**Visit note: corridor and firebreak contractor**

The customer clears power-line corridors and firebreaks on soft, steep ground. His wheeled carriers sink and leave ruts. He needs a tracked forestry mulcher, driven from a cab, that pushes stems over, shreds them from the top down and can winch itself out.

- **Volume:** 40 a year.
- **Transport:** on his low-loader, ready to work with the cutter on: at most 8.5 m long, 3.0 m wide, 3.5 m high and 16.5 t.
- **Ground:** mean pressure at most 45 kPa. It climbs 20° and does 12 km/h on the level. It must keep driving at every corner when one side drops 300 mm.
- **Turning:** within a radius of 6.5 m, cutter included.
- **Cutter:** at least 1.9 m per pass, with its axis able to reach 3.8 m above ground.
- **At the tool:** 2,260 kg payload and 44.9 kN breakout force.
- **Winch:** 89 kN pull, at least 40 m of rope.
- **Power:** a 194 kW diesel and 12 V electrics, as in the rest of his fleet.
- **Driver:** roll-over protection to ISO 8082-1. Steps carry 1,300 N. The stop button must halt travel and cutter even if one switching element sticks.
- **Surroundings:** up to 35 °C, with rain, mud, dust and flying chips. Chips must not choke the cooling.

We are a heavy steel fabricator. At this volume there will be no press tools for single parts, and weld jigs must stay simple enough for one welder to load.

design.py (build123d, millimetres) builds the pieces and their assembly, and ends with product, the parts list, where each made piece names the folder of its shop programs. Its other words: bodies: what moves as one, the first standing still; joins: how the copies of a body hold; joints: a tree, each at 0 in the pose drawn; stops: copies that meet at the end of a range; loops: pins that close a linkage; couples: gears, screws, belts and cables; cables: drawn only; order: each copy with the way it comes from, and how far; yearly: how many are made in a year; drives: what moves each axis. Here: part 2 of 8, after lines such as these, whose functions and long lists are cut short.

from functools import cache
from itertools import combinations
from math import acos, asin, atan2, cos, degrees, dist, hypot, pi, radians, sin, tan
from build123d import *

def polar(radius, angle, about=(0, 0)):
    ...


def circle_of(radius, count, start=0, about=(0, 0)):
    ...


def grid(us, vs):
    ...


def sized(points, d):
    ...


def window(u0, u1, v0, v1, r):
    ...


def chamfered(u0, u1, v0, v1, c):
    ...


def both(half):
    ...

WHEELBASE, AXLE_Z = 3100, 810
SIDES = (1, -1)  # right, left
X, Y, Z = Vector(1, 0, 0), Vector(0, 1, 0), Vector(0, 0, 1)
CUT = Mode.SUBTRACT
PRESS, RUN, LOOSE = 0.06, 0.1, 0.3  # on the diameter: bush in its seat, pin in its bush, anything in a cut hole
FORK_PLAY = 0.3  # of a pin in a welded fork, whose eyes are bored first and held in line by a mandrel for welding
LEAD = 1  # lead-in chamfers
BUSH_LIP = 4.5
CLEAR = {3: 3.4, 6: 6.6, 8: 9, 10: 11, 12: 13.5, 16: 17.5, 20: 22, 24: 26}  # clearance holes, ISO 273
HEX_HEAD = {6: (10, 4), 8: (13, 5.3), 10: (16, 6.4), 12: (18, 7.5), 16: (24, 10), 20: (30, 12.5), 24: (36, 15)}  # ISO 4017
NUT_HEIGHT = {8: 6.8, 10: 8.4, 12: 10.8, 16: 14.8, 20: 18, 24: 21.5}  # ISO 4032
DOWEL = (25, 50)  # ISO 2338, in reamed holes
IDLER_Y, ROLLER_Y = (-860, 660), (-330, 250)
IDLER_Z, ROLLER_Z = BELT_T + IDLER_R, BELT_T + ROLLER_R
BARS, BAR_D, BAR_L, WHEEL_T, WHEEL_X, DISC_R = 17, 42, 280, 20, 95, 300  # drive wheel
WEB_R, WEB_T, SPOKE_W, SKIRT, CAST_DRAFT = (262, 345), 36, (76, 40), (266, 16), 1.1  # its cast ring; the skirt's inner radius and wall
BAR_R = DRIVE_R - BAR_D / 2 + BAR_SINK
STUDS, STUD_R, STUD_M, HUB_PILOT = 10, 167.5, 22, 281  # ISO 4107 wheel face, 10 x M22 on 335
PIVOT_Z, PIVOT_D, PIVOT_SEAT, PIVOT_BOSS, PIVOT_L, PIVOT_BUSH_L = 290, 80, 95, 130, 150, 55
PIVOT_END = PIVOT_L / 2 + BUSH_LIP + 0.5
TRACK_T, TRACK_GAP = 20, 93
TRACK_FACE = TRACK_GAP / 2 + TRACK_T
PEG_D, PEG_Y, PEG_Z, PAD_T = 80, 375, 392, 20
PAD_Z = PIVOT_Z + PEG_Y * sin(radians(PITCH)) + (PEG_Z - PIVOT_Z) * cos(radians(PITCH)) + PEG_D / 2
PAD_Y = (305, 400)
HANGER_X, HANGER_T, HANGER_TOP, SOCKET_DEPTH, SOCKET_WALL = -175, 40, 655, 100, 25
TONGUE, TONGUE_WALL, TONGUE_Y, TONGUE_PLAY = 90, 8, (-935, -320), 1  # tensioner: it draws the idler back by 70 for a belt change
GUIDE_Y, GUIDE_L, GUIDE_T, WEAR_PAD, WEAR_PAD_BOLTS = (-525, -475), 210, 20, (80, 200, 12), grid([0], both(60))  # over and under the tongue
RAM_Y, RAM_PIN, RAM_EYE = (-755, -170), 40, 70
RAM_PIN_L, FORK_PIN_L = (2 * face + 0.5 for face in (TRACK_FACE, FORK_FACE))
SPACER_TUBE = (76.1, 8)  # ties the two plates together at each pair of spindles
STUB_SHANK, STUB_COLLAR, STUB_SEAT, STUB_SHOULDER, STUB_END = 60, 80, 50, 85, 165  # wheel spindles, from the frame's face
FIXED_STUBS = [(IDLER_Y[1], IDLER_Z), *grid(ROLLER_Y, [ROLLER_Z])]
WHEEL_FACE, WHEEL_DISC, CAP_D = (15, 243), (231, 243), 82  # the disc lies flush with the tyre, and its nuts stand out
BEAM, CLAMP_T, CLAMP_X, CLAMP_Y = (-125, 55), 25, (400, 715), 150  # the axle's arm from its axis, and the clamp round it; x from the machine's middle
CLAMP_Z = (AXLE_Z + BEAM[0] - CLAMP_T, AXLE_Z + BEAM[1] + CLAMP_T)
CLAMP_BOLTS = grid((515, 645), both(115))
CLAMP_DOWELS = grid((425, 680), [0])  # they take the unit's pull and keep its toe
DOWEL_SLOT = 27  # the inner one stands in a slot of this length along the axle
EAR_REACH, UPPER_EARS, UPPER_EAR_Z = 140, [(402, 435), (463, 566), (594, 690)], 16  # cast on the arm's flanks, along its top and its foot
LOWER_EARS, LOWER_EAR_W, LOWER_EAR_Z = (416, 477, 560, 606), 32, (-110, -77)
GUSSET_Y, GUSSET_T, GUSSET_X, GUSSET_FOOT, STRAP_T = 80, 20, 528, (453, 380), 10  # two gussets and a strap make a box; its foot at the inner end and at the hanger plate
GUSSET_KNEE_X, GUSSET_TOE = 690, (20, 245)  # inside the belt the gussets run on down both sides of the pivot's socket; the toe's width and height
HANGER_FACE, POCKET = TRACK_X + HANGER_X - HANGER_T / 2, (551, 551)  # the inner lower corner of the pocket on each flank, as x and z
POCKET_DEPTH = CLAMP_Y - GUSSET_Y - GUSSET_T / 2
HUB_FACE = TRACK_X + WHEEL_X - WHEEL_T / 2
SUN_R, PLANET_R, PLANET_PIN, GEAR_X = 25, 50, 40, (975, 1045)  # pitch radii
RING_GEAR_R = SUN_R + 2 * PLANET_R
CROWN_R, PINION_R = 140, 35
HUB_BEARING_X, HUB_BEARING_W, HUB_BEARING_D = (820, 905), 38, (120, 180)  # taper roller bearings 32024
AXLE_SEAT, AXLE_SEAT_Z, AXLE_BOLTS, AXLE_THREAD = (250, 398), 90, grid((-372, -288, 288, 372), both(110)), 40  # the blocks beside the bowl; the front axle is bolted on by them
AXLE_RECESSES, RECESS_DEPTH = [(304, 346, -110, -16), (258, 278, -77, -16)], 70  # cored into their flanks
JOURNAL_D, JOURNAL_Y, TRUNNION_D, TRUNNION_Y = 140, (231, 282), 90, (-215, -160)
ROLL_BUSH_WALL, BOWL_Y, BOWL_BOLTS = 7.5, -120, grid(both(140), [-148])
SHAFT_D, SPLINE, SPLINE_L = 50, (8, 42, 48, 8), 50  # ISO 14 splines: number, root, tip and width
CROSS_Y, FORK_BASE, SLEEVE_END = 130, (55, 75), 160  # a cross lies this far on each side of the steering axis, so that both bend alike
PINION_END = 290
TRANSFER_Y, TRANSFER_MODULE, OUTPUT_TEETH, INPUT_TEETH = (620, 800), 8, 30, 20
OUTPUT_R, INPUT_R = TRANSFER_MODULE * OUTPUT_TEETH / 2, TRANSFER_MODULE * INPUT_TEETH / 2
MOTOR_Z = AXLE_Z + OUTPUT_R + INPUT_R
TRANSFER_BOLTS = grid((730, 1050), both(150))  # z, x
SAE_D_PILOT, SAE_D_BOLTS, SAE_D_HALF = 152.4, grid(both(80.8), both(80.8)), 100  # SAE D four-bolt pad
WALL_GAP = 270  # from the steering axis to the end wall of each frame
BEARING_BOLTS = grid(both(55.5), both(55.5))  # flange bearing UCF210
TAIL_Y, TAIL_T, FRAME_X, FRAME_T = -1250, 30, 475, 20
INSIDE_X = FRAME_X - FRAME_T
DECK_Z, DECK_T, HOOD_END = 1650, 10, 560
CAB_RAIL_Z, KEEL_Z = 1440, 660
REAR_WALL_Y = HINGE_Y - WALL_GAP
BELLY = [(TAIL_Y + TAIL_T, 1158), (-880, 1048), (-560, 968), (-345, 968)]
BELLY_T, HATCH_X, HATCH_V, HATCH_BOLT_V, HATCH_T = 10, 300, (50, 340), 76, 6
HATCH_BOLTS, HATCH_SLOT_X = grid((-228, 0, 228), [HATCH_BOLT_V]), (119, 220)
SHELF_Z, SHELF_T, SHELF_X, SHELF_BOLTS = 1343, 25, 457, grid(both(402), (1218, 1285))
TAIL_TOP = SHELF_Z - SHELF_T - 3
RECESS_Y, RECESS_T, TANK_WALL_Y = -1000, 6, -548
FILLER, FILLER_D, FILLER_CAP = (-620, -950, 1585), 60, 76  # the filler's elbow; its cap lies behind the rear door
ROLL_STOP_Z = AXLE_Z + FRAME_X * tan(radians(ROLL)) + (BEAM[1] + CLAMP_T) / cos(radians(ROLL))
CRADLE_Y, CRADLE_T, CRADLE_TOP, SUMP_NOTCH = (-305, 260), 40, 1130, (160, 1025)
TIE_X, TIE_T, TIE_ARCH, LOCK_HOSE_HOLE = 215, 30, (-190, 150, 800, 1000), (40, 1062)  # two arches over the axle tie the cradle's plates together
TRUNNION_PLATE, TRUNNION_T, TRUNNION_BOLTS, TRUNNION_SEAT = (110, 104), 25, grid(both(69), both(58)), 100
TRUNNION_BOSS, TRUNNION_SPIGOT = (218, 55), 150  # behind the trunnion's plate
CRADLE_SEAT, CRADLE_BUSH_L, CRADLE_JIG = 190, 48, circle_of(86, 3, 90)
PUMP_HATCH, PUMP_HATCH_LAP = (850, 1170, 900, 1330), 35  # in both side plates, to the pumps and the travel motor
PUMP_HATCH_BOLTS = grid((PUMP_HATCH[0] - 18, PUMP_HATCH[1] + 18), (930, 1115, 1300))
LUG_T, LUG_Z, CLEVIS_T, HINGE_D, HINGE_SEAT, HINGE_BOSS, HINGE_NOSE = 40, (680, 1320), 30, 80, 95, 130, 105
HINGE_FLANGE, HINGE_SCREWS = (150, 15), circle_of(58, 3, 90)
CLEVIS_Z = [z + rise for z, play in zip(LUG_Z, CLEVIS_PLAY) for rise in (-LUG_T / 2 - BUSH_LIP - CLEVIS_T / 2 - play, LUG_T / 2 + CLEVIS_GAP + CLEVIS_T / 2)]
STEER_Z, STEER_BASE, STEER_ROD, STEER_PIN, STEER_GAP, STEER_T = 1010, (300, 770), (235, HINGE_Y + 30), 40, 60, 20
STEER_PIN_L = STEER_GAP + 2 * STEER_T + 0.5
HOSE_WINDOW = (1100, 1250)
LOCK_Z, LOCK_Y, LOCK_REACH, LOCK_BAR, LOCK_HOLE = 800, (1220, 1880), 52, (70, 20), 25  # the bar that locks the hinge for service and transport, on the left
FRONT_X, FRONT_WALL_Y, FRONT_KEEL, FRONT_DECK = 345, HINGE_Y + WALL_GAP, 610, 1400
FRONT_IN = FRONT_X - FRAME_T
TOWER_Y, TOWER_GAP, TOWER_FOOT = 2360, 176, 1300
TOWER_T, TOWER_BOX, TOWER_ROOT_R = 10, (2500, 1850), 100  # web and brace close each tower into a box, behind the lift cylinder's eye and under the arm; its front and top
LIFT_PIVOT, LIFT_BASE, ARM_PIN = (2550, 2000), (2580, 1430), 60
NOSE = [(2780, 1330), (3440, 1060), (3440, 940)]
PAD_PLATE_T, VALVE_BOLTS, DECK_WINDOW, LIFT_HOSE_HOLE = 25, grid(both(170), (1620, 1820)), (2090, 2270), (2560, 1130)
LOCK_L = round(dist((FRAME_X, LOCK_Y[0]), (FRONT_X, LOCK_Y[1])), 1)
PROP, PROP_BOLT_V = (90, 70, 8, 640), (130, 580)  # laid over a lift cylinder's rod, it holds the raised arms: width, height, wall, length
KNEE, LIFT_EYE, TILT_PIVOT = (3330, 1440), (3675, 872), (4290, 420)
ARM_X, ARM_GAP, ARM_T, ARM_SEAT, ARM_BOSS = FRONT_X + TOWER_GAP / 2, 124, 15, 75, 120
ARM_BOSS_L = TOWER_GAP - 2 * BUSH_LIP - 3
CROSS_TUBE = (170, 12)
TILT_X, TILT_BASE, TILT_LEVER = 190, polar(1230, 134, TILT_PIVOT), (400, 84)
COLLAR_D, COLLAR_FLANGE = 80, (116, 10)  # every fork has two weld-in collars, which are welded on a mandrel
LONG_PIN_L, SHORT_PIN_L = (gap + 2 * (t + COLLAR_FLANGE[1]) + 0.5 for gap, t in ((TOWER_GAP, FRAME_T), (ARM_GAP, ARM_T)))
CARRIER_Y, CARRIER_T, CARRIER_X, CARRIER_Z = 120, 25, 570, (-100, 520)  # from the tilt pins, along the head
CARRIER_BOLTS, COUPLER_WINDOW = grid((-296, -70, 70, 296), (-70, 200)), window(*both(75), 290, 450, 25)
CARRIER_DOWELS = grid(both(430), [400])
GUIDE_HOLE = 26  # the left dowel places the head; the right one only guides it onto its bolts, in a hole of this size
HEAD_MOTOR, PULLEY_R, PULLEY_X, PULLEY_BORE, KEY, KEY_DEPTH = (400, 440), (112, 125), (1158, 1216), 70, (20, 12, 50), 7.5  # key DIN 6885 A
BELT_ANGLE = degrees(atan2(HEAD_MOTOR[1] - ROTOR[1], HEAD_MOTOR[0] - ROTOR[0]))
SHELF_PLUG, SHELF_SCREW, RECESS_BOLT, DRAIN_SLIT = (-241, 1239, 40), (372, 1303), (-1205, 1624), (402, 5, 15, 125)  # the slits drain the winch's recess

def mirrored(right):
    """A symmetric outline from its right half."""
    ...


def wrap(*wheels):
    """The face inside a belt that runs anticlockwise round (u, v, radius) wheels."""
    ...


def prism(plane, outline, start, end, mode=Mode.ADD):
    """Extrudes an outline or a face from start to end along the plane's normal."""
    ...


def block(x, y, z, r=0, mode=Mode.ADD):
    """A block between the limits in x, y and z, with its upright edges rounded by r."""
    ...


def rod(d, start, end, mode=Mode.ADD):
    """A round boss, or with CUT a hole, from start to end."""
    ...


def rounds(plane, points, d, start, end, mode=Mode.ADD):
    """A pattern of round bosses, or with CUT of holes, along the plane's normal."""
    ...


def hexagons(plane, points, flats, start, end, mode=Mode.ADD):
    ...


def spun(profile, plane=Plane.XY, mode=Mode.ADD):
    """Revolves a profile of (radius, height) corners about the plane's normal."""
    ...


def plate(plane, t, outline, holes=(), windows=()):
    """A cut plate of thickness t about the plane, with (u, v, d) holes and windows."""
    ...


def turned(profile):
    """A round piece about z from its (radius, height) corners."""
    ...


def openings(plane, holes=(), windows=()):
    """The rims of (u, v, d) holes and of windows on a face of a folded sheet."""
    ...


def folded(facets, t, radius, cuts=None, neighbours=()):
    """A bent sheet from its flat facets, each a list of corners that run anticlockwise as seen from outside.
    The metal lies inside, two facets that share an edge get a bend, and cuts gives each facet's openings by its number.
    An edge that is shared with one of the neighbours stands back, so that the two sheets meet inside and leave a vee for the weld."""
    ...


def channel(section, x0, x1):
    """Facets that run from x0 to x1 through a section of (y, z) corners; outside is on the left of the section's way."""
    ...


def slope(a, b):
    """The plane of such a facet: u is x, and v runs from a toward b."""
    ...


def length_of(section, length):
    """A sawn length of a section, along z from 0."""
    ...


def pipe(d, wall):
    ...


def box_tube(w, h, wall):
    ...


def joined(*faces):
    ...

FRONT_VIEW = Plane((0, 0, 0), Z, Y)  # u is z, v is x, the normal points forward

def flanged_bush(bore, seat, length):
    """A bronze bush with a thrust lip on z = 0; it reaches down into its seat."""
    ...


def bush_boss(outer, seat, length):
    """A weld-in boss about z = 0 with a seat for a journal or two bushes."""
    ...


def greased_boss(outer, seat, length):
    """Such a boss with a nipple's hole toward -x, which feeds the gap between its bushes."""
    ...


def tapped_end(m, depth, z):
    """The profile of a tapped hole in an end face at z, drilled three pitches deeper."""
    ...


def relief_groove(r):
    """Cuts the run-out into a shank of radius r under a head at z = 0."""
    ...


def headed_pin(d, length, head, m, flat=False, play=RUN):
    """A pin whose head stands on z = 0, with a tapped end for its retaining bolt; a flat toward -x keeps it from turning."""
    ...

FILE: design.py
def make_drive_sprocket():
    """Cast in one piece: a ring with a spoke to each of the eight-sided cross bars that push the belt's lugs, and a skirt that reaches out to the drive disc."""
    draft, face, foot, (inner, wall) = tan(radians(CAST_DRAFT)), WHEEL_X - WHEEL_T / 2, WEB_T / 2, SKIRT
    lean = 2 * draft * face
    with BuildSketch() as web:
        Circle(WEB_R[1])
        with PolarLocations(0, BARS):
            Polygon((WEB_R[1] - 10, -SPOKE_W[0] / 2), (BAR_R, -SPOKE_W[1] / 2), (BAR_R, SPOKE_W[1] / 2), (WEB_R[1] - 10, SPOKE_W[0] / 2), align=None)
        fillet([v for v in web.vertices() if hypot(v.X, v.Y) < WEB_R[1] + 1 and abs(v.Y) > 1], 20)
        Circle(WEB_R[0] + 40, mode=CUT)
    with BuildPart() as bar:
        with BuildSketch():
            RegularPolygon(BAR_D / 2, 8, major_radius=False, rotation=22.5)
        extrude(amount=BAR_L / 2, both=True, taper=CAST_DRAFT)
        chamfer(bar.edges().group_by(Axis.Z)[0] + bar.edges().group_by(Axis.Z)[-1], 3)
    with BuildPart() as part:
        extrude(web.sketch, foot, both=True, taper=2 * CAST_DRAFT)
        spun([(WEB_R[0], 0), (WEB_R[0] + 1, 4 - foot), (WEB_R[0] + 5, -foot), (WEB_R[0] + 50, -foot), (WEB_R[0] + 50, foot), (inner + wall + lean, foot, 8), (inner + wall, face), (inner, face)])
        with PolarLocations(BAR_R, BARS):
            add(bar.part)
    return part.part


@cache
def make_wheel_nut():
    with BuildPart() as part:
        spun([(0, 0), (22, 0), (22, 5), (16, 8), (0, 8)])
        hexagons(Plane.XY, [(0, 0)], 32, 5, 27)
        rod(STUD_M, (0, 0, 0), (0, 0, 27), CUT)
    return part.part


def make_upper_clamp_plate():
    return plate(Plane.XY, CLAMP_T, window(*CLAMP_X, *both(CLAMP_Y), 20), sized(CLAMP_BOLTS, CLEAR[20]))


def make_lower_clamp_plate():
    return plate(Plane.XY, CLAMP_T, window(CLAMP_X[0] - 45, CLAMP_X[1], *both(CLAMP_Y), 20), [*sized(CLAMP_BOLTS, 20), *sized(CLAMP_DOWELS, DOWEL[0])])


def make_hanger_gusset():
    top, (heel, foot), (wide, toe) = CLAMP_Z[0], GUSSET_FOOT, GUSSET_TOE
    knee = heel + (foot - heel) * (GUSSET_KNEE_X - GUSSET_X) / (HANGER_FACE - GUSSET_X)
    return plate(Plane.XZ, GUSSET_T, [(GUSSET_X, top), (CLAMP_X[1], top), (HANGER_FACE, HANGER_TOP - 20), (HANGER_FACE, toe), (HANGER_FACE - wide, toe, 10),
                                      (GUSSET_KNEE_X, knee, 60), (GUSSET_X, heel, 25)])


def make_hanger_strap():
    """Closes the box between the gussets, set back from their edges for its welds."""
    half, back = GUSSET_Y - GUSSET_T / 2, 8
    section = [(HANGER_FACE - 4, GUSSET_FOOT[1] + back), (GUSSET_X + back, GUSSET_FOOT[0] + back), (GUSSET_X + back, CLAMP_Z[0])]
    return folded([[(x0, -half, z0), (x1, -half, z1), (x1, half, z1), (x0, half, z0)] for (x0, z0), (x1, z1) in zip(section, section[1:])], STRAP_T, 25)


def make_hanger_cheek():
    """Under the edge of the lower clamp plate, which it props against the pocket's wall in two steps."""
    top, wall = CLAMP_Z[0], POCKET[0] - GUSSET_T
    return plate(Plane.XZ, GUSSET_T, [(375, top), (wall, top), (wall, 585), (495, 593, 15), (481, 612, 15), (375, 644, 8)])


def make_pocket_floor():
    return plate(Plane.XY, GUSSET_T, window(POCKET[0] - GUSSET_T, HANGER_FACE, *both(POCKET_DEPTH / 2), 0))


def make_pocket_wall():
    return plate(Plane.YZ, GUSSET_T, window(*both(POCKET_DEPTH / 2), POCKET[1], CLAMP_Z[0], 0))


def make_hanger_plate():
    seat = PAD_Z + PAD_T
    return plate(Plane.YZ, HANGER_T, mirrored([(100, PIVOT_Z - 105, 85), (105, 420, 40), (250, seat, 40), (400, seat), (400, seat + 60, 20), (150, HANGER_TOP, 40)]),
                 [(0, PIVOT_Z, PIVOT_BOSS + LOOSE)])


def make_pivot_socket():
    r, bore, depth = PIVOT_BOSS / 2, PIVOT_D / 2, SOCKET_DEPTH
    back = -depth - SOCKET_WALL
    return turned([(bore + LEAD, 0), (r - LEAD, 0), (r, -LEAD), (r, back + LEAD), (r - LEAD, back), (CLEAR[20] / 2, back), (CLEAR[20] / 2, -depth), (bore, -depth), (bore, -LEAD)])


def make_stop_pad():
    return plate(Plane.XY, PAD_T, window(*both(HANGER_T / 2), *both((PAD_Y[1] - PAD_Y[0]) / 2), 5))


def make_pivot_pin():
    return headed_pin(PIVOT_D, 2 * PIVOT_END + SOCKET_DEPTH, (110, 10), 20)


def make_pivot_boss():
    return greased_boss(PIVOT_BOSS, PIVOT_SEAT, PIVOT_L)


def make_pivot_bush():
    return flanged_bush(PIVOT_D, PIVOT_SEAT, PIVOT_BUSH_L)


def make_track_plate():
    hump, nose = PEG_Z + PEG_D / 2 + 20, GUIDE_Y[0] - GUIDE_L / 2 - 10
    outline = [(nose, 215, 15), (-400, 152, 60), (320, 152, 60), (IDLER_Y[1] + 80, 230, 60), (IDLER_Y[1] + 80, 375, 60), (PEG_Y + 50, hump, 50), (PEG_Y - 40, hump, 45),
               (180, 362, 60), (50, 376, 60), (-50, 376, 60), (-180, 362, 60), (40 - PEG_Y, hump, 45), (-PEG_Y - 50, hump, 50), (nose, 390, 10)]
    return plate(Plane.YZ, TRACK_T, outline, [(0, PIVOT_Z, PIVOT_BOSS + LOOSE), (RAM_Y[1], IDLER_Z, RAM_PIN + LOOSE), *sized(FIXED_STUBS, STUB_SHANK + LOOSE),
                                              *sized(grid(both(PEG_Y), [PEG_Z]), PEG_D + LOOSE)])


def make_track_spacer():
    return length_of(pipe(*SPACER_TUBE), TRACK_GAP)


def make_ram_pin():
    return headed_pin(RAM_PIN, RAM_PIN_L, (55, 6), 16)


def make_fork_pin():
    return headed_pin(RAM_PIN, FORK_PIN_L, (55, 6), 16)


def make_stop_peg():
    return length_of(pipe(PEG_D, 0), TRACK_FACE + 8 - HANGER_X + HANGER_T / 2)


def make_tongue_guide():
    return plate(Plane.XY.offset(GUIDE_T / 2), GUIDE_T, window(*both(TRACK_GAP / 2), *both(GUIDE_L / 2), 0), sized(WEAR_PAD_BOLTS, CLEAR[10]))


def make_wear_pad():
    """Hangs under z = 0, with a lead-in for the tongue at both ends."""
    wide, long, t = WEAR_PAD
    with BuildPart() as part:
        prism(Plane.YZ, mirrored([(long / 2, 0), (long / 2, 3 - t), (long / 2 - 8, -t)]), *both(wide / 2))
        rounds(Plane.XY, WEAR_PAD_BOLTS, 10, -t, 0, CUT)
    return part.part


def make_fork_plate():
    return plate(Plane.YZ, TRACK_T, wrap((IDLER_Y[0], IDLER_Z, 75), (RAM_Y[0], IDLER_Z, 45)), [(IDLER_Y[0], IDLER_Z, STUB_SHANK + LOOSE), (RAM_Y[0], IDLER_Z, RAM_PIN + LOOSE)])


def make_fork_tongue():
    with BuildPart() as part:
        prism(Plane.XY, box_tube(TONGUE, TONGUE, TONGUE_WALL), 0, TONGUE_Y[1] - TONGUE_Y[0])
        rounds(Plane.YZ, [(0, RAM_Y[0] - TONGUE_Y[0])], RAM_PIN, *both(TONGUE), CUT)
    return part.part


def make_tension_ram():
    """A ram between two eyes, with its filling valve; its gas cushion, charged to 45 kN, takes up the 22 by which the belt's way changes as the unit pitches."""
    near, far = RAM_Y
    with BuildPart() as part:
        rod(40, (0, near, 0), (0, -540, 0))
        rod(68, (0, -560, 0), (0, far - 20, 0))
        rod(14, (0, -240, 0), (0, -240, 44))
        rod(RAM_EYE, (TONGUE_WALL + 4 - TONGUE / 2, near, 0), (TONGUE / 2 - TONGUE_WALL - 4, near, 0))
        rod(RAM_EYE, (-TRACK_GAP / 2, far, 0), (TRACK_GAP / 2, far, 0))
        rounds(Plane.YZ, [(near, 0), (far, 0)], RAM_PIN, *both(TRACK_GAP), CUT)
    return part.part


def make_wheel_spindle():
    shank, collar, seat, end = STUB_SHANK / 2, STUB_COLLAR / 2, STUB_SEAT / 2, STUB_END - 1
    return turned([(0, -TRACK_T), (shank - LEAD, -TRACK_T), (shank, LEAD - TRACK_T), (shank, 0), (collar, 0), (collar, 40), (shank + 2, 60), (shank + 2, STUB_SHOULDER),
                   (seat, STUB_SHOULDER), (seat, end - 2.5), (seat - LEAD, end), *[(r, -z) for r, z in tapped_end(20, 40, -end)]])


def track_wheel(radius, studs):
    """A flat-faced steel wheel with a bonded rubber tyre."""
    (inner, outer), rim = WHEEL_FACE, radius - 26
    with BuildPart() as part:
        spun([(50.5, WHEEL_DISC[0]), (rim, WHEEL_DISC[0]), (rim, inner), (radius - 5, inner), (radius, inner + 5), (radius, outer - 5), (radius - 5, outer), (rim + 10, outer), (rim + 10, outer - 4), (rim + 4, outer - 4),
              (rim + 4, outer), (50.5, outer)])
        rounds(Plane.XY, studs, 16, *WHEEL_DISC, CUT)
    return part.part


def wheel_hub(studs):
    """The hub with its outer races, and the studs and nuts that hold the wheel."""
    cap, (face, outer), flange = CAP_D / 2, WHEEL_DISC, hypot(*studs[0]) + 18
    with BuildPart() as part:
        spun([(cap, 70), (58, 70), (58, face - 25), (flange, face - 13), (flange, face), (50, face), (50, outer + 2), (cap, outer + 2), (cap, STUB_END + 0.1), (45.05, STUB_END + 0.1),
              (45.05, STUB_SHOULDER - 0.1), (cap, STUB_SHOULDER - 0.1)])
        rounds(Plane.XY, studs, 16, face, outer + 20)
        hexagons(Plane.XY, studs, HEX_HEAD[16][0], outer, outer + NUT_HEIGHT[16])
    return part.part


def make_wheel_bearing():
    """Two taper roller rows with their inner races, 50 x 90 x 80."""
    bore, middle = STUB_SEAT / 2, (STUB_SHOULDER + STUB_END) / 2
    return turned([(bore, STUB_SHOULDER), (45, STUB_SHOULDER), (45, middle - 14), (36, middle - 8), (36, middle + 8), (45, middle + 14), (45, STUB_END), (bore, STUB_END)])


def make_hub_cap():
    seat, z = CAP_D / 2 + 0.02, WHEEL_DISC[1] + 2
    return turned([(0, z + 14), (32, z + 14), (36, z + 10), (38, z - 12), (seat - 0.5, z - 12), (seat, z - 11), (seat, z), (48, z), (48, z + 3), (42, z + 3), (40, z + 17, 8), (0, z + 17)])


# ======== Axles and drive line ========
def splines(plane, start, end, play=0, mode=Mode.ADD, size=SPLINE):
    count, root, tip, width = size
    with BuildSketch(plane.offset(min(start, end))) as sketch:
        Circle(root / 2 + play)
        with PolarLocations(root / 2, count):
            Rectangle(tip - root + 2 * play, width + 2 * play)
    extrude(sketch.sketch, abs(end - start), dir=plane.z_dir, mode=mode)


def make_axle_housing():
    """The cast beam with its bowl, drain plug, seats, ears, dowel holes, trunnion seats and spindles."""
    spindle, (foot, top) = HUB_BEARING_D[0] / 2, BEAM
    with BuildPart() as part:
        prism(Plane.YZ, window(*both(85), foot, top, 14), *both(CLAMP_X[1] + 5))
        half = [(178, 125, 20), (95, 240), (138, 240), (138, 262), (52, 262), (52, 720), (118, 730), (118, 790), (95, 790), (95, HUB_BEARING_X[0]), (spindle, HUB_BEARING_X[0]), (spindle, 968), (0, 968)]
        spun([*[(r, -x, *rest) for r, x, *rest in reversed(half)], *half], Plane.YZ)
        block(both(171), both(BOWL_Y), (-180, -60), 30)
        hexagons(Plane.XZ, BOWL_BOLTS, 24, -BOWL_Y - 1, 10 - BOWL_Y)
        block((-56, 18), (-150, -60), (-194, -130), 10)
        rod(40, (-19, -115, -197), (-19, -115, -194))
        hexagons(Plane.XY, [(-19, -115)], 17, -197, -188, CUT)
        for s in SIDES:
            block([s * x for x in AXLE_SEAT], both(EAR_REACH), (foot, AXLE_SEAT_Z), 6)
            for start, end in UPPER_EARS:
                block((s * start, s * end), both(EAR_REACH), (UPPER_EAR_Z, top), 8)
            for x in LOWER_EARS:
                block([s * x + d for d in both(LOWER_EAR_W / 2)], both(EAR_REACH), LOWER_EAR_Z, 6)
            for (start, end, *levels), flank in grid(AXLE_RECESSES, SIDES):
                prism(Plane.XZ, window(*sorted((s * start, s * end)), *levels, 8), flank * (EAR_REACH - RECESS_DEPTH), flank * EAR_REACH, CUT)
        spun([(0, TRUNNION_Y[0]), (80, TRUNNION_Y[0]), (105, -140), (110, 140), (95, JOURNAL_Y[0] - 30), (95, JOURNAL_Y[0]), (JOURNAL_D / 2 - 0.05, JOURNAL_Y[0]),
              (JOURNAL_D / 2 - 0.05, JOURNAL_Y[1] - 2), (JOURNAL_D / 2 - 1, JOURNAL_Y[1]), (0, JOURNAL_Y[1])], FRONT_VIEW)
        rod(304, (-110, 0, 0), (110, 0, 0), CUT)
        rod(90, (-200, 0, 0), (200, 0, 0), CUT)
        rod(70, (-880, 0, 0), (880, 0, 0), CUT)
        rod(50.1, (-970, 0, 0), (970, 0, 0), CUT)
        rod(100, (0, 100, 0), (0, 170, 0), CUT)
        rod(80.1, (0, 170, 0), (0, PINION_END, 0), CUT)
        rod(TRUNNION_D + 2 * ROLL_BUSH_WALL, (0, TRUNNION_Y[0], 0), (0, TRUNNION_Y[1] + 2, 0), CUT)
        rounds(Plane.XY, [(s * x, y) for s in SIDES for x, y in CLAMP_BOLTS], CLEAR[20], *BEAM, CUT)
        (inner, outer), deep = (grid(both(x), [y]) for x, y in CLAMP_DOWELS), DOWEL[1] - CLAMP_T + 2
        rounds(Plane.XY, outer, DOWEL[0], foot, foot + deep, CUT)
        with BuildSketch(Plane.XY.offset(foot)), Locations(*inner):
            SlotOverall(DOWEL_SLOT, DOWEL[0])
        extrude(amount=deep, mode=CUT)
        rounds(Plane.XY, AXLE_BOLTS, 20, AXLE_SEAT_Z - AXLE_THREAD, AXLE_SEAT_Z, CUT)
    return part.part


def make_differential():
    """The locking differential's case with the crown wheel; gears are drawn at their pitch surfaces."""
    cone = PINION_R / CROWN_R
    return turned([(25, -109.9), (44, -109.9), (44, -85), (78, -60), (78, 100 * cone + 0.5), (100, 100 * cone + 0.5), (CROWN_R, PINION_R + 0.5), (CROWN_R, 68), (44, 85), (44, 109.9), (25, 109.9)])


def make_half_shaft():
    return turned([(0, 10), (25, 10), (25, GEAR_X[0] - 5), (SUN_R - 0.3, GEAR_X[0]), (SUN_R - 0.3, GEAR_X[1] + 4), (0, GEAR_X[1] + 4)])


def make_axle_pinion():
    with BuildPart() as part:
        spun([(0, 100), (100 * PINION_R / CROWN_R - 0.3, 100), (PINION_R - 0.3, CROWN_R), (34, 150), (34, 160), (47, 160), (47, 169.9), (40, 169.9), (40, JOURNAL_Y[1] + 0.1),
              (47, JOURNAL_Y[1] + 0.1), (47, PINION_END), (0, PINION_END)])
        splines(Plane.XY, PINION_END - SPLINE_L, PINION_END, 0.05, CUT)
    return part.part


def make_ring_gear():
    start = HUB_BEARING_X[1] + HUB_BEARING_W
    return turned([(HUB_BEARING_D[0] / 2, start), (80, start), (80, start + 6), (146, start + 6), (146, GEAR_X[1]), (RING_GEAR_R + 0.3, GEAR_X[1]), (RING_GEAR_R + 0.3, 968), (HUB_BEARING_D[0] / 2, 968)])


def make_planet():
    return turned(chamfered(PLANET_PIN / 2 + 0.05, PLANET_R - 0.3, GEAR_X[0], GEAR_X[1], 1))


def make_planet_washer():
    return turned(window(PLANET_PIN / 2, 36, GEAR_X[1] + 0.1, GEAR_X[1] + 5, 0))


def make_hub_bearing():
    return turned(chamfered(HUB_BEARING_D[0] / 2, HUB_BEARING_D[1] / 2 - 0.05, 0, HUB_BEARING_W, 2))


def make_hub_seal():
    return turned(chamfered(95.05, 110, 797, 816, 1))


def make_hub_drum():
    seat, (first, second) = HUB_BEARING_D[1] / 2, HUB_BEARING_X
    return turned([(110, 795), (128, 795), (128, 890), (168, 930), (168, 1025), (192, 1025), (192, GEAR_X[1] + 5), (150, GEAR_X[1] + 5), (150, second + HUB_BEARING_W), (seat, second + HUB_BEARING_W),
                   (seat, second - 0.1), (82, second - 0.1), (82, first + HUB_BEARING_W + 0.1), (seat, first + HUB_BEARING_W + 0.1), (seat, first + 1), (110, first + 1)])


def make_planet_carrier():
    """The hub's cover: three planet pins inside, the wheel pilot and ten studs outside."""
    inside, pins = GEAR_X[1] + 5, circle_of(SUN_R + PLANET_R, 3)
    with BuildPart() as part:
        spun([(0, inside), (192, inside), (192, HUB_FACE), (HUB_PILOT / 2, HUB_FACE), (HUB_PILOT / 2, HUB_FACE + 28), (HUB_PILOT / 2 - 3, HUB_FACE + 31), (110, HUB_FACE + 31), (90, HUB_FACE + 45), (0, HUB_FACE + 45)])
        rounds(Plane.XY, pins, PLANET_PIN, GEAR_X[0] - 1, inside)
        rounds(Plane.XY, pins, 60, GEAR_X[0] - 5, GEAR_X[0] - 0.1)
        rounds(Plane.XY, circle_of(STUD_R, STUDS), STUD_M, HUB_FACE, HUB_FACE + 55)
        hexagons(Plane.XY, [(55, 0)], 24, HUB_FACE + 45, HUB_FACE + 53)
    return part.part


def make_transfer_case():
    """The gearbox's housing, with the spring-applied parking brake round its front output."""
    rear, front = TRANSFER_Y
    with BuildPart() as part:
        prism(FRONT_VIEW, window(690, 1110, *both(178), 30), rear, rear + 20)
        prism(FRONT_VIEW, wrap((AXLE_Z, 0, OUTPUT_R + 22), (MOTOR_Z, 0, INPUT_R + 25)), rear, front)
        prism(FRONT_VIEW, wrap((AXLE_Z, 0, OUTPUT_R + 11), (MOTOR_Z, 0, INPUT_R + 11)), rear + 30, front - 50, CUT)
        prism(FRONT_VIEW, window(MOTOR_Z - SAE_D_HALF, MOTOR_Z + SAE_D_HALF, *both(SAE_D_HALF), 19), front - 40, front)
        rod(180, (0, front, AXLE_Z), (0, front + 60, AXLE_Z))
        rod(80.1, (0, rear, AXLE_Z), (0, front + 60, AXLE_Z), CUT)
        rod(70.1, (0, rear + 10, MOTOR_Z), (0, front, MOTOR_Z), CUT)
        rod(SAE_D_PILOT + 0.05, (0, front - 13, MOTOR_Z), (0, front, MOTOR_Z), CUT)
        rounds(FRONT_VIEW, TRANSFER_BOLTS, CLEAR[16], rear, rear + 20, CUT)
        rounds(FRONT_VIEW, [(MOTOR_Z + u, v) for u, v in SAE_D_BOLTS], 20, front - 30, front, CUT)
    return part.part


def gear_outline(module, teeth, start, backlash=0.6):
    """A spur gear of 20 degrees pressure angle with a tooth at the angle start; each flank is an arc through three points of its involute."""
    pitch = module * teeth / 2
    base, involute = pitch * cos(radians(20)), lambda r: tan(acos(base / r)) - acos(base / r)
    half = lambda r: degrees((pi * module - backlash) / (4 * pitch) + involute(pitch) - involute(max(r, base)))
    radii = (pitch - 1.25 * module, pitch, pitch + module)
    with BuildSketch() as sketch:
        with BuildLine():
            flanks = [ThreePointArc(*[polar(r, start + 360 * k / teeth + s * half(r)) for r in radii[::-s]]) for k in range(teeth) for s in (-1, 1)]
            for flank, following in zip(flanks, flanks[1:] + flanks[:1]):
                Line(flank @ 1, following @ 0)
        make_face()
    return sketch.sketch


def make_output_gear():
    rear, front = TRANSFER_Y
    with BuildPart() as part:
        spun([(0, rear), (40, rear), (40, front + 60), (0, front + 60)])
        prism(Plane.XY, gear_outline(TRANSFER_MODULE, OUTPUT_TEETH, 0), rear + 30.1, front - 50.1)
        splines(Plane.XY, rear, rear + SPLINE_L, 0.05, CUT)
        splines(Plane.XY, front + 60 - SPLINE_L, front + 60, 0.05, CUT)
    return part.part


def make_input_gear():
    rear, front = TRANSFER_Y
    with BuildPart() as part:
        spun([(0, rear + 12), (35, rear + 12), (35, front - 15), (0, front - 15)])
        prism(Plane.XY, gear_outline(TRANSFER_MODULE, INPUT_TEETH, 180 / INPUT_TEETH), rear + 30.1, front - 50.1)
        splines(Plane.XY, front - 15 - SPLINE_L, front - 15, 0.05, CUT)
    return part.part


def piston_motor(d, length, nose, pilot, bolts, hole):
    """An axial piston motor behind its SAE face at z = 0; the shaft points to +z."""
    with BuildPart() as part:
        prism(Plane.XY, window(*both(bolts[-1][0] + 18), *both(bolts[-1][0] + 18), 18), -22, 0)
        spun([(0, nose), (pilot / 2 - 1, nose), (pilot / 2, nose - 1), (pilot / 2, -90), (d / 2, -130, 15), (d / 2, 70 - length), (0, 70 - length)])
        block(both(d / 2 - 10), both(d / 2 - 15), (-length, 72 - length), 15)
        rod(50, (d / 2, 0, -140), (d / 2, 0, 80 - length))
        spun([(0, nose), (25.05, nose), (25.05, -130), (60, -130), (60, 90 - length), (0, 90 - length)], mode=CUT)
        rounds(Plane.XY, bolts, hole, -22, 0, CUT)
    return part.part


def motor_barrel(length, reach):
    spun([(0, reach), (25, reach), (25, -130.1), (58, -130.1), (58, 90.1 - length), (0, 90.1 - length)])


def make_travel_motor_shaft():
    with BuildPart() as part:
        motor_barrel(330, 15)
        splines(Plane.XY, 15, 15 + SPLINE_L)
    return part.part


def fork(plane, pin=30.1):
    """The fork of a universal joint about the plane's origin: its pins lie along x, and its base toward +z."""
    side, face = Plane(plane.origin, plane.y_dir, plane.x_dir), Plane(plane.origin, plane.x_dir, -plane.y_dir)
    for s in SIDES:
        prism(side, [(-25, -25, 24), (25, -25, 24), (25, FORK_BASE[0]), (-25, FORK_BASE[0])], s * 42, s * 60)
    prism(face, mirrored([(60, FORK_BASE[0]), (60, FORK_BASE[0] + 8), (38, FORK_BASE[1])]), *both(25))
    rounds(side, [(0, 0)], pin, *both(60), CUT)


def make_rear_shaft():
    # A short propeller shaft: its two joints take up what the axle's pivot and the gearbox are out of line, and are drawn rigid
    ends = (PINION_END, TRANSFER_Y[0])
    joints = [end + s * (FORK_BASE[1] + 5) for end, s in zip(ends, SIDES)]
    with BuildPart() as part:
        rod(SHAFT_D, (0, 0, joints[0] + FORK_BASE[0]), (0, 0, joints[1] - FORK_BASE[0]))
        for end, z, s in zip(ends, joints, SIDES):
            fork(Plane((0, 0, z), X, -s * Z), 30)
            fork(Plane((0, 0, z), Y, s * Z), 30)
            for way in (X, Y):
                rod(36, Z * z - way * 58, Z * z + way * 58)
            rod(48, (0, 0, z - 19), (0, 0, z + 19))
            rod(SHAFT_D, (0, 0, end), (0, 0, z - s * FORK_BASE[0]))
            splines(Plane.XY, end, end - s * (SPLINE_L - 0.5))
    return part.part


def yoke_shaft(length):
    """One end of the propeller shaft: its fork lies about the origin, its splined end at z = length."""
    with BuildPart() as part:
        fork(Plane.XY)
        rod(SHAFT_D, (0, 0, FORK_BASE[0]), (0, 0, length - SPLINE_L))
        splines(Plane.XY, length - SPLINE_L, length - 0.5)
    return part.part


def make_shaft_sleeve():
    with BuildPart() as part:
        fork(Plane.XY)
        rod(70, (0, 0, FORK_BASE[0]), (0, 0, SLEEVE_END))
        splines(Plane.XY, FORK_BASE[1] - 5, SLEEVE_END, 0.05, CUT)
    return part.part


def make_shaft_slide():
    """At full lock it runs 20 further into the sleeve."""
    with BuildPart() as part:
        fork(Plane.XY)
        splines(Plane.XY, FORK_BASE[1], SLEEVE_END + 5)
    return part.part


def make_shaft_cross():
    with BuildPart() as part:
        for way in (X, Z):
            rod(30, way * -60, way * 60)
            rod(36, way * -41.9, way * 41.9)
        rod(48, (0, -19, 0), (0, 19, 0))
    return part.part


def make_shaft_bearing():
    with BuildPart() as part:
        prism(Plane.XY, window(*both(71), *both(71), 16), 0, 16)
        spun([(0, 16), (58, 16), (54, 42), (0, 42)])
        spun([(0, 0), (34, 0), (34, 10), (45.05, 10), (45.05, 36), (34, 36), (34, 42), (0, 42)], mode=CUT)
        rounds(Plane.XY, BEARING_BOLTS, CLEAR[16], 0, 16, CUT)
    return part.part


def make_shaft_bearing_ring():
    bore = SHAFT_D / 2
    return turned([(bore, 3), (31, 3), (31, 10.1), (45, 10.1), (45, 35.9), (31, 35.9), (31, 54), (bore, 54)])


# ======== Rear frame ========
def make_rear_side_plate():
    top, arch = DECK_Z - DECK_T, ROLL_STOP_Z + 70
    outline = [*BELLY, (-230, 968, 15), (-190, arch, 20), (-80, arch, 15), (-65, ROLL_STOP_Z), (65, ROLL_STOP_Z), (80, arch, 15), (190, arch, 20), (230, 950, 15), (330, 950, 40),
               (HOOD_END, KEEL_Z - 10, 40), (REAR_WALL_Y, KEEL_Z - 10), (REAR_WALL_Y, CAB_RAIL_Z), (HOOD_END, CAB_RAIL_Z, 20), (HOOD_END, top), (TAIL_Y + FRAME_T, top),
               (TAIL_Y + FRAME_T, TAIL_TOP), (BELLY[0][0], TAIL_TOP)]
    return plate(Plane.YZ, FRAME_T, outline, [(*FILLER[1:], FILLER_D + LOOSE), *sized([*PUMP_HATCH_BOLTS, RECESS_BOLT], 10)], [window(*PUMP_HATCH, 80)])


def make_pump_hatch():
    return plate(Plane.YZ, HATCH_T, window(*[edge + lap for edge, lap in zip(PUMP_HATCH, both(PUMP_HATCH_LAP) * 2)], 25), sized(PUMP_HATCH_BOLTS, CLEAR[10]))


def make_tail_plate():
    return plate(Plane.XZ, TAIL_T, window(*both(FRAME_X), BELLY[0][1], TAIL_TOP, 0), sized(SHELF_BOLTS, 24))


def make_belly_plate():
    face = slope(BELLY[1], BELLY[0])
    span = dist(*BELLY[:2])
    flip = lambda points: [(u, span - v, *rest) for u, v, *rest in points]
    x, half, *along = DRAIN_SLIT
    windows = [window(*both(HATCH_X - 30), HATCH_BOLT_V + 25, HATCH_V[1] - 120, 20), *[window(s * x - half, s * x + half, *along, half - 1) for s in SIDES]]
    cuts = openings(face, flip(sized(HATCH_BOLTS, 10)), [flip(opening) for opening in windows])
    return folded(channel(BELLY[::-1], *both(INSIDE_X)), BELLY_T, 25, {2: cuts})

def make_belly_hatch():
    slots = [window(*sorted(s * x for x in HATCH_SLOT_X), HATCH_V[1] - 105, HATCH_V[1] - 20, 8) for s in SIDES]
    return plate(Plane.XY, HATCH_T, window(*both(HATCH_X), *HATCH_V, 10), sized(HATCH_BOLTS, CLEAR[10]), slots)


def belly_top(y):
    (y0, z0), (y1, z1) = next(pair for pair in zip(BELLY, BELLY[1:]) if y < pair[1][0])
    return z0 + (y - y0) * (z1 - z0) / (y1 - y0) + BELLY_T * dist((y0, z0), (y1, z1)) / (y1 - y0)


def make_tank_wall():
    """The front wall of the fuel tank, which the frame's own plates close: 235 litres."""
    return plate(Plane.XZ, RECESS_T, window(*both(INSIDE_X), belly_top(TANK_WALL_Y), DECK_Z - DECK_T, 0))


def make_filler_neck():
    """About its elbow: one leg reaches the tank's side along +x, the other rises through the sill to the cap."""
    reach, top = -FILLER[0] - INSIDE_X, DECK_Z - FILLER[2] + 30
    with BuildPart() as part:
        rod(FILLER_D, (0, 0, 0), (reach, 0, 0))
        spun([(0, -38), (36, -38, 8), (36, top), (FILLER_CAP / 2, top), (FILLER_CAP / 2, top + 25, 6), (0, top + 25)])
        rod(FILLER_D - 6, (0, 0, 0), (reach, 0, 0), CUT)
        rod(66, (0, 0, -30), (0, 0, top), CUT)
    return part.part


def make_tank_plug():
    with BuildPart() as part:
        spun([(0, -FRAME_T), (FILLER_D / 2, -FRAME_T), (FILLER_D / 2, 0), (38, 0), (38, 10), (0, 10)])
        hexagons(Plane.XY, [(0, 0)], 36, 10, 24)
    return part.part


def make_recess_wall():
    return plate(Plane.XZ, RECESS_T, window(*both(INSIDE_X), belly_top(RECESS_Y), DECK_Z - DECK_T, 0))


def cradle_plate(hole):
    outline = [(*SUMP_NOTCH, 30), (SUMP_NOTCH[0] + 30, CRADLE_TOP, 8), (INSIDE_X, CRADLE_TOP), (INSIDE_X, 970), (285, 915, 40), (268, 748, 30), (170, 745, 40), (120, 688, 30)]
    return plate(Plane.XZ, CRADLE_T, mirrored(outline), [(0, AXLE_Z, hole + LOOSE)])


def make_rear_cradle_plate():
    return cradle_plate(TRUNNION_SPIGOT)


def make_front_cradle_plate():
    return cradle_plate(CRADLE_SEAT)


def make_cradle_tie():
    (rear, front), (low, high, foot, crown) = (y + s * CRADLE_T / 2 for y, s in zip(CRADLE_Y, SIDES)), TIE_ARCH
    return plate(Plane.YZ, TIE_T, [(rear, CRADLE_TOP), (rear, foot), (low, foot, 15), (low, crown, 60), (high, crown, 60), (high, foot, 15), (front, foot), (front, CRADLE_TOP)], [(*LOCK_HOSE_HOLE, 46)])


def cradle_bush_blank():
    return bush_boss(CRADLE_SEAT, JOURNAL_D + 2 * ROLL_BUSH_WALL, CRADLE_BUSH_L)


def make_cradle_bush():
    """The seat of the front journal's bronze bush, welded into its plate; three holes hold it in the jig."""
    with BuildPart() as part:
        add(cradle_bush_blank())
        rounds(Plane.XY, CRADLE_JIG, 7, *both(CRADLE_BUSH_L / 2), CUT)
    return part.part


def make_journal_bush():
    return flanged_bush(JOURNAL_D, JOURNAL_D + 2 * ROLL_BUSH_WALL, CRADLE_BUSH_L - 2)


def make_trunnion_bush():
    return flanged_bush(TRUNNION_D, TRUNNION_D + 2 * ROLL_BUSH_WALL, TRUNNION_Y[1] - TRUNNION_Y[0])


def trunnion_boss_blank():
    """Its face is z = 0, and its spigot goes through the cradle's plate."""
    r, spigot, bore, shoulder, end = TRUNNION_BOSS[0] / 2, TRUNNION_SPIGOT / 2, TRUNNION_SEAT / 2, -TRUNNION_BOSS[1], -TRUNNION_BOSS[1] - CRADLE_T
    return turned([(bore + LEAD, 0), (r - LEAD, 0), (r, -LEAD), (r, shoulder), (spigot, shoulder), (spigot, end + 8), (spigot - 8, end), (bore + LEAD, end), (bore, end + LEAD), (bore, -LEAD)])


def make_trunnion_boss():
    with BuildPart() as part:
        add(trunnion_boss_blank())
        rounds(Plane.XY, TRUNNION_BOLTS, 20, -TRUNNION_BOSS[1], 0, CUT)
    return part.part


def make_trunnion_plate():
    return plate(Plane.XZ, TRUNNION_T, window(*both(TRUNNION_PLATE[0]), *both(TRUNNION_PLATE[1]), 12), sized(TRUNNION_BOLTS, CLEAR[20]))


def make_trunnion():
    """Pressed into its boss, with a thread for the puller; its shoulder at z = 0 takes the axle's thrust."""
    seat, journal, shoulder = (TRUNNION_SEAT + PRESS) / 2, (TRUNNION_D - RUN) / 2, TRUNNION_Y[0] - BUSH_LIP - 0.5
    back, length = shoulder - TRUNNION_FACE, TRUNNION_Y[1] - shoulder
    with BuildPart() as part:
        spun([*[(r, -z) for r, z in tapped_end(20, 40, -back)[::-1]], (seat - LEAD, back), (seat, back - LEAD), (seat, 2.5), (seat - LEAD, 0), (journal, 0), (journal, 2.5 - length), (journal - LEAD, -length), (0, -length)])
        relief_groove(journal)
    return part.part


def make_transfer_plate():
    return plate(Plane.XZ, FRAME_T, window(*both(INSIDE_X), KEEL_Z, 1140, 0), [(0, AXLE_Z, 140), *[(x, z, 16) for z, x in TRANSFER_BOLTS]])


def end_wall(half, bottom, top, windows=()):
    holes = [(0, AXLE_Z, 70), *[(x, AXLE_Z + z, 16) for x, z in BEARING_BOLTS]]
    return plate(Plane.XZ, FRAME_T, window(*both(half), bottom, top, 0), holes, [window(*both(210), *HOSE_WINDOW, 40), *windows])


def make_rear_end_wall():
    return end_wall(INSIDE_X, KEEL_Z - 10, CAB_RAIL_Z, [window(*sorted((s * 135, s * 330)), STEER_Z - 62, STEER_Z + 62, 30) for s in SIDES])


def make_rear_keel_plate():
    return plate(Plane.XY, 10, window(*both(INSIDE_X), TRANSFER_Y[0] - FRAME_T, REAR_WALL_Y - FRAME_T, 0), sized(grid(both(STEER_BASE[0]), [STEER_BASE[1]]), 90))


def hinge_plate(t, half, holes):
    """A tongue from an end wall to the steering axis, which lies at its origin."""
    with BuildSketch() as sketch:
        add(wrap((0, 0, HINGE_NOSE), (60 - half, -WALL_GAP, 60), (half - 60, -WALL_GAP, 60)))
        Rectangle(2 * half, 2 * WALL_GAP, mode=Mode.INTERSECT)
    return plate(Plane.XY, t, sketch.sketch, holes)


def make_hinge_lug():
    return hinge_plate(LUG_T, INSIDE_X, [(0, 0, HINGE_BOSS + LOOSE)])


def make_hinge_boss():
    """Its two chamfers take the welds, which are dressed flush."""
    r, bore, half, vee = HINGE_BOSS / 2, HINGE_SEAT / 2, LUG_T / 2, 8
    return turned([(bore + LEAD, half), (r - vee, half), (r, half - vee), (r, vee - half), (r - vee, -half), (bore + LEAD, -half), (bore, LEAD - half), (bore, half - LEAD)])


def make_hinge_bush():
    return flanged_bush(HINGE_D, HINGE_SEAT, LUG_T - 1)


def make_clevis_plate():
    """As wide as the end wall, so that it hands its load to the side plates."""
    return hinge_plate(CLEVIS_T, FRONT_IN, [(0, 0, HINGE_D), *sized(HINGE_SCREWS, 12)])


def make_hinge_pin():
    r, (flange, t), length = (HINGE_D - FORK_PLAY) / 2, HINGE_FLANGE, CLEVIS_Z[1] - CLEVIS_Z[0] + CLEVIS_T
    with BuildPart() as part:
        spun([(0, t), (flange / 2 - LEAD, t), (flange / 2, t - LEAD), (flange / 2, 0), (r, 0), (r, 2.5 - length), (r - LEAD, -length), (0, -length)])
        relief_groove(r)
        rounds(Plane.XY, HINGE_SCREWS, CLEAR[12], 0, t, CUT)
    return part.part


def make_steering_lug():
    """Fills the corner between the transfer plate and the side plate, which takes the cylinder's thrust."""
    foot, side = TRANSFER_Y[0] - STEER_BASE[1], INSIDE_X - STEER_BASE[0]
    return plate(Plane.XY, STEER_T, [(-85, foot), (side, foot), (side, 50), (-45, 50, 45)], [(0, 0, STEER_PIN + LOOSE)])


def make_steering_pin():
    return headed_pin(STEER_PIN, STEER_PIN_L, (55, 6), 16, flat=True)


def make_lock_bar():
    return plate(Plane.XY, LOCK_BAR[1], wrap((0, 0, LOCK_BAR[0] / 2), (0, -LOCK_L, LOCK_BAR[0] / 2)), sized(grid([0], (0, -LOCK_L)), LOCK_HOLE))


def make_lock_lug():
    return plate(Plane.XY, ARM_T, [(LOCK_REACH, -55), (LOCK_REACH, 55), (-38, 36, 32), (-38, -36, 32)], [(0, 0, LOCK_HOLE)])


# ======== Front frame ========
def make_front_side_plate():
    seat, (y, z) = AXLE_Z + AXLE_SEAT_Z + PAD_PLATE_T, LIFT_PIVOT
    outline = [(FRONT_WALL_Y, FRONT_KEEL), (2660, FRONT_KEEL, 60), (WHEELBASE - 200, seat, 30), (NOSE[2][0] + 15, seat, 15), (NOSE[1][0] + 15, NOSE[1][1] + 12, 30), (NOSE[0][0], NOSE[0][1] + 18, 80),
               (y + 110, z + 110, 100), (TOWER_Y - 10, z + 110, 100), (TOWER_Y - 10, FRONT_DECK + 12, TOWER_ROOT_R), (FRONT_WALL_Y, FRONT_DECK + 12)]
    return plate(Plane.YZ, FRAME_T, outline, [*sized([LIFT_PIVOT, LIFT_BASE], COLLAR_D + LOOSE), (*LIFT_HOSE_HOLE, 90)])


def make_front_end_wall():
    return end_wall(FRONT_IN, FRONT_KEEL, FRONT_DECK)


def make_steering_yoke():
    x, y = STEER_ROD
    return plate(Plane.XY, STEER_T, mirrored([(FRONT_IN - 15, FRONT_WALL_Y), (x + 48, y - 50, 45), (x - 55, y - 50, 45), (x - 100, y + 130, 50)]), sized(grid(both(x), [y]), STEER_PIN + LOOSE))


def make_front_keel_plate():
    return plate(Plane.XY, 10, window(*both(FRONT_IN), FRONT_WALL_Y + FRAME_T, 2630, 0))


def make_front_deck():
    section = [(FRONT_WALL_Y + FRAME_T, FRONT_DECK), (TOWER_Y, FRONT_DECK), (TOWER_Y, LIFT_PIVOT[1] - 20)]
    return folded(channel(section, *both(FRONT_IN)), 10, 25, {0: openings(Plane.XY.offset(FRONT_DECK), windows=[window(*both(210), *DECK_WINDOW, 30)]),
                                                              1: openings(slope(*section[1:]), sized([(x, z - FRONT_DECK) for x, z in VALVE_BOLTS], 10))})


def make_front_nose():
    return folded(channel(NOSE, *both(FRONT_IN)), 10, 25, {0: openings(slope(*NOSE[:2]), sized(grid([0], PROP_BOLT_V), 10))})


def make_arm_prop():
    """Stowed on the nose, with its back on z = 0."""
    (wide, high, t, length), middle = PROP, sum(PROP_BOLT_V) / 2
    section, (start, end) = mirrored([(wide / 2, high), (wide / 2, 0)]), (middle + v for v in both(length / 2))
    facets = [[(x0, start, z0), (x1, start, z1), (x1, end, z1), (x0, end, z0)] for (x0, z0), (x1, z1) in zip(section, section[1:])]
    return folded(facets, t, 15, {1: openings(Plane.XY, sized(grid([0], PROP_BOLT_V), CLEAR[10]))})


def make_axle_pad():
    return plate(Plane.XY, PAD_PLATE_T, window(264, AXLE_SEAT[1], *both(EAR_REACH), 15), sized(AXLE_BOLTS[4:], CLEAR[20]))


def make_tower_plate():
    y, z = LIFT_PIVOT
    return plate(Plane.YZ, FRAME_T, [(TOWER_Y - 10, TOWER_FOOT - 12, 20), (y + 130, TOWER_FOOT - 12, 60), (y + 110, z + 110, 100), (TOWER_Y - 10, z + 110, 100)],
                 sized([LIFT_PIVOT, LIFT_BASE], COLLAR_D + LOOSE))


def make_tower_web():
    return folded(channel([(LIFT_PIVOT[0], TOWER_FOOT), (TOWER_Y, TOWER_FOOT), (TOWER_Y, LIFT_PIVOT[1] - 20)], *both(TOWER_GAP / 2)), TOWER_T, 25)


def make_tower_brace():
    """Stands in the web's angle; the hole at its foot vents and drains the box."""
    front, top = TOWER_BOX
    section = [(TOWER_Y + TOWER_T, top), (front, top), (front, TOWER_FOOT + TOWER_T)]
    return folded(channel(section, *both(TOWER_GAP / 2)), TOWER_T, 25, {1: openings(slope(*section[1:]), [(0, dist(*section[1:]) - 20, TOWER_T)])})


# ======== Arms and tool carrier ========
def make_arm_plate():
    toward_tip = polar(1050, degrees(atan2(TILT_PIVOT[1] - KNEE[1], TILT_PIVOT[0] - KNEE[0])), KNEE)
    outline = joined(wrap((*LIFT_PIVOT, 110), (*KNEE, 165)), wrap((*KNEE, 165), (*TILT_PIVOT, 95)), wrap((*KNEE, 150), (*LIFT_EYE, 85), (*toward_tip, 90)))
    return plate(Plane.YZ, ARM_T, outline, [*sized([LIFT_PIVOT, TILT_PIVOT], ARM_BOSS + LOOSE), (*KNEE, CROSS_TUBE[0] + LOOSE), (*LIFT_EYE, COLLAR_D + LOOSE)])


def arm_strip(offsets):
    """A strip between an arm's two plates, at these distances above the lift pivot, the knee and the tilt pivot."""
    section = [polar(offset, angle, centre) for offset, angle, centre in zip(offsets, (54, 49, 43), (LIFT_PIVOT, KNEE, TILT_PIVOT))]
    return folded(channel(section, *both(ARM_GAP / 2)), 10, 40)


def make_arm_top_strip():
    return arm_strip((98, 153, 84))


def make_arm_bottom_strip():
    section = [polar(-72, 54, LIFT_PIVOT), polar(-96, 49, KNEE), polar(-62, 43, polar(480, -47, KNEE)), polar(-72, 43, TILT_PIVOT)]
    return folded(channel(section, *both(ARM_GAP / 2)), 10, 40)


def make_arm_boss():
    return greased_boss(ARM_BOSS, ARM_SEAT, ARM_BOSS_L)


def make_arm_bush():
    return flanged_bush(ARM_PIN, ARM_SEAT, 60)


def make_cross_tube():
    return length_of(pipe(*CROSS_TUBE), 2 * ARM_X + ARM_BOSS_L)


def make_tilt_lug():
    return plate(Plane.YZ, ARM_T, wrap((*KNEE, 115), (*TILT_BASE, 75)), [(*KNEE, CROSS_TUBE[0] + LOOSE), (*TILT_BASE, COLLAR_D + LOOSE)])


def make_cross_tube_cap():
    return plate(Plane.XY, 6, pipe(CROSS_TUBE[0] - 2 * CROSS_TUBE[1] - LOOSE, 0))


def make_hose_guide():
    foot = CROSS_TUBE[0] / 2
    return plate(Plane.XZ, 10, window(*both(105), foot, foot + 150, 12), windows=[window(*both(90), foot + 20, foot + 135, 25)])


def make_long_pin():
    return headed_pin(ARM_PIN, LONG_PIN_L, (78, 8), 20, flat=True, play=FORK_PLAY)


def make_short_pin():
    return headed_pin(ARM_PIN, SHORT_PIN_L, (78, 8), 20, flat=True, play=FORK_PLAY)


def pin_collar(t):
    """Its flange stands on z = 0, outside a plate of that thickness."""
    r, spigot, bore, high = COLLAR_FLANGE[0] / 2, COLLAR_D / 2, ARM_PIN / 2, COLLAR_FLANGE[1]
    return turned([(bore + LEAD, high), (r - LEAD, high), (r, high - LEAD), (r, 0), (spigot, 0), (spigot, 3 - t), (spigot - 3, -t), (bore + LEAD, -t), (bore, LEAD - t), (bore, high - LEAD)])


def make_long_pin_collar():
    return pin_collar(FRAME_T)


def make_short_pin_collar():
    return pin_collar(ARM_T)


def make_carrier_plate():
    return plate(Plane.XZ, CARRIER_T, window(*both(CARRIER_X), *CARRIER_Z, 30), [*sized(CARRIER_BOLTS, CLEAR[20]), (*CARRIER_DOWELS[0], DOWEL[0]), (*CARRIER_DOWELS[1], GUIDE_HOLE)], [COUPLER_WINDOW])


def make_carrier_ear():
    return plate(Plane.YZ, FRAME_T, [(CARRIER_Y, -85), (CARRIER_Y, 400), (CARRIER_Y - 25, 400), (-85, 40, 75), (-85, -85, 75)], [(0, 0, COLLAR_D + LOOSE)])


def make_tilt_ear():
    y, z = polar(*TILT_LEVER)
    return plate(Plane.YZ, ARM_T, [(CARRIER_Y, -85), (CARRIER_Y, z + 100), (y - 75, z + 70, 60), (y - 75, z - 170, 60), (CARRIER_Y - 40, -85)], [(y, z, COLLAR_D + LOOSE)])


# ======== Mulching head ========
def on_slide(points):
    """Points along and across the belt, from the motor's axis."""
    return [(*polar(v, BELT_ANGLE + 90, polar(u, BELT_ANGLE, HEAD_MOTOR)), *rest) for u, v, *rest in points]
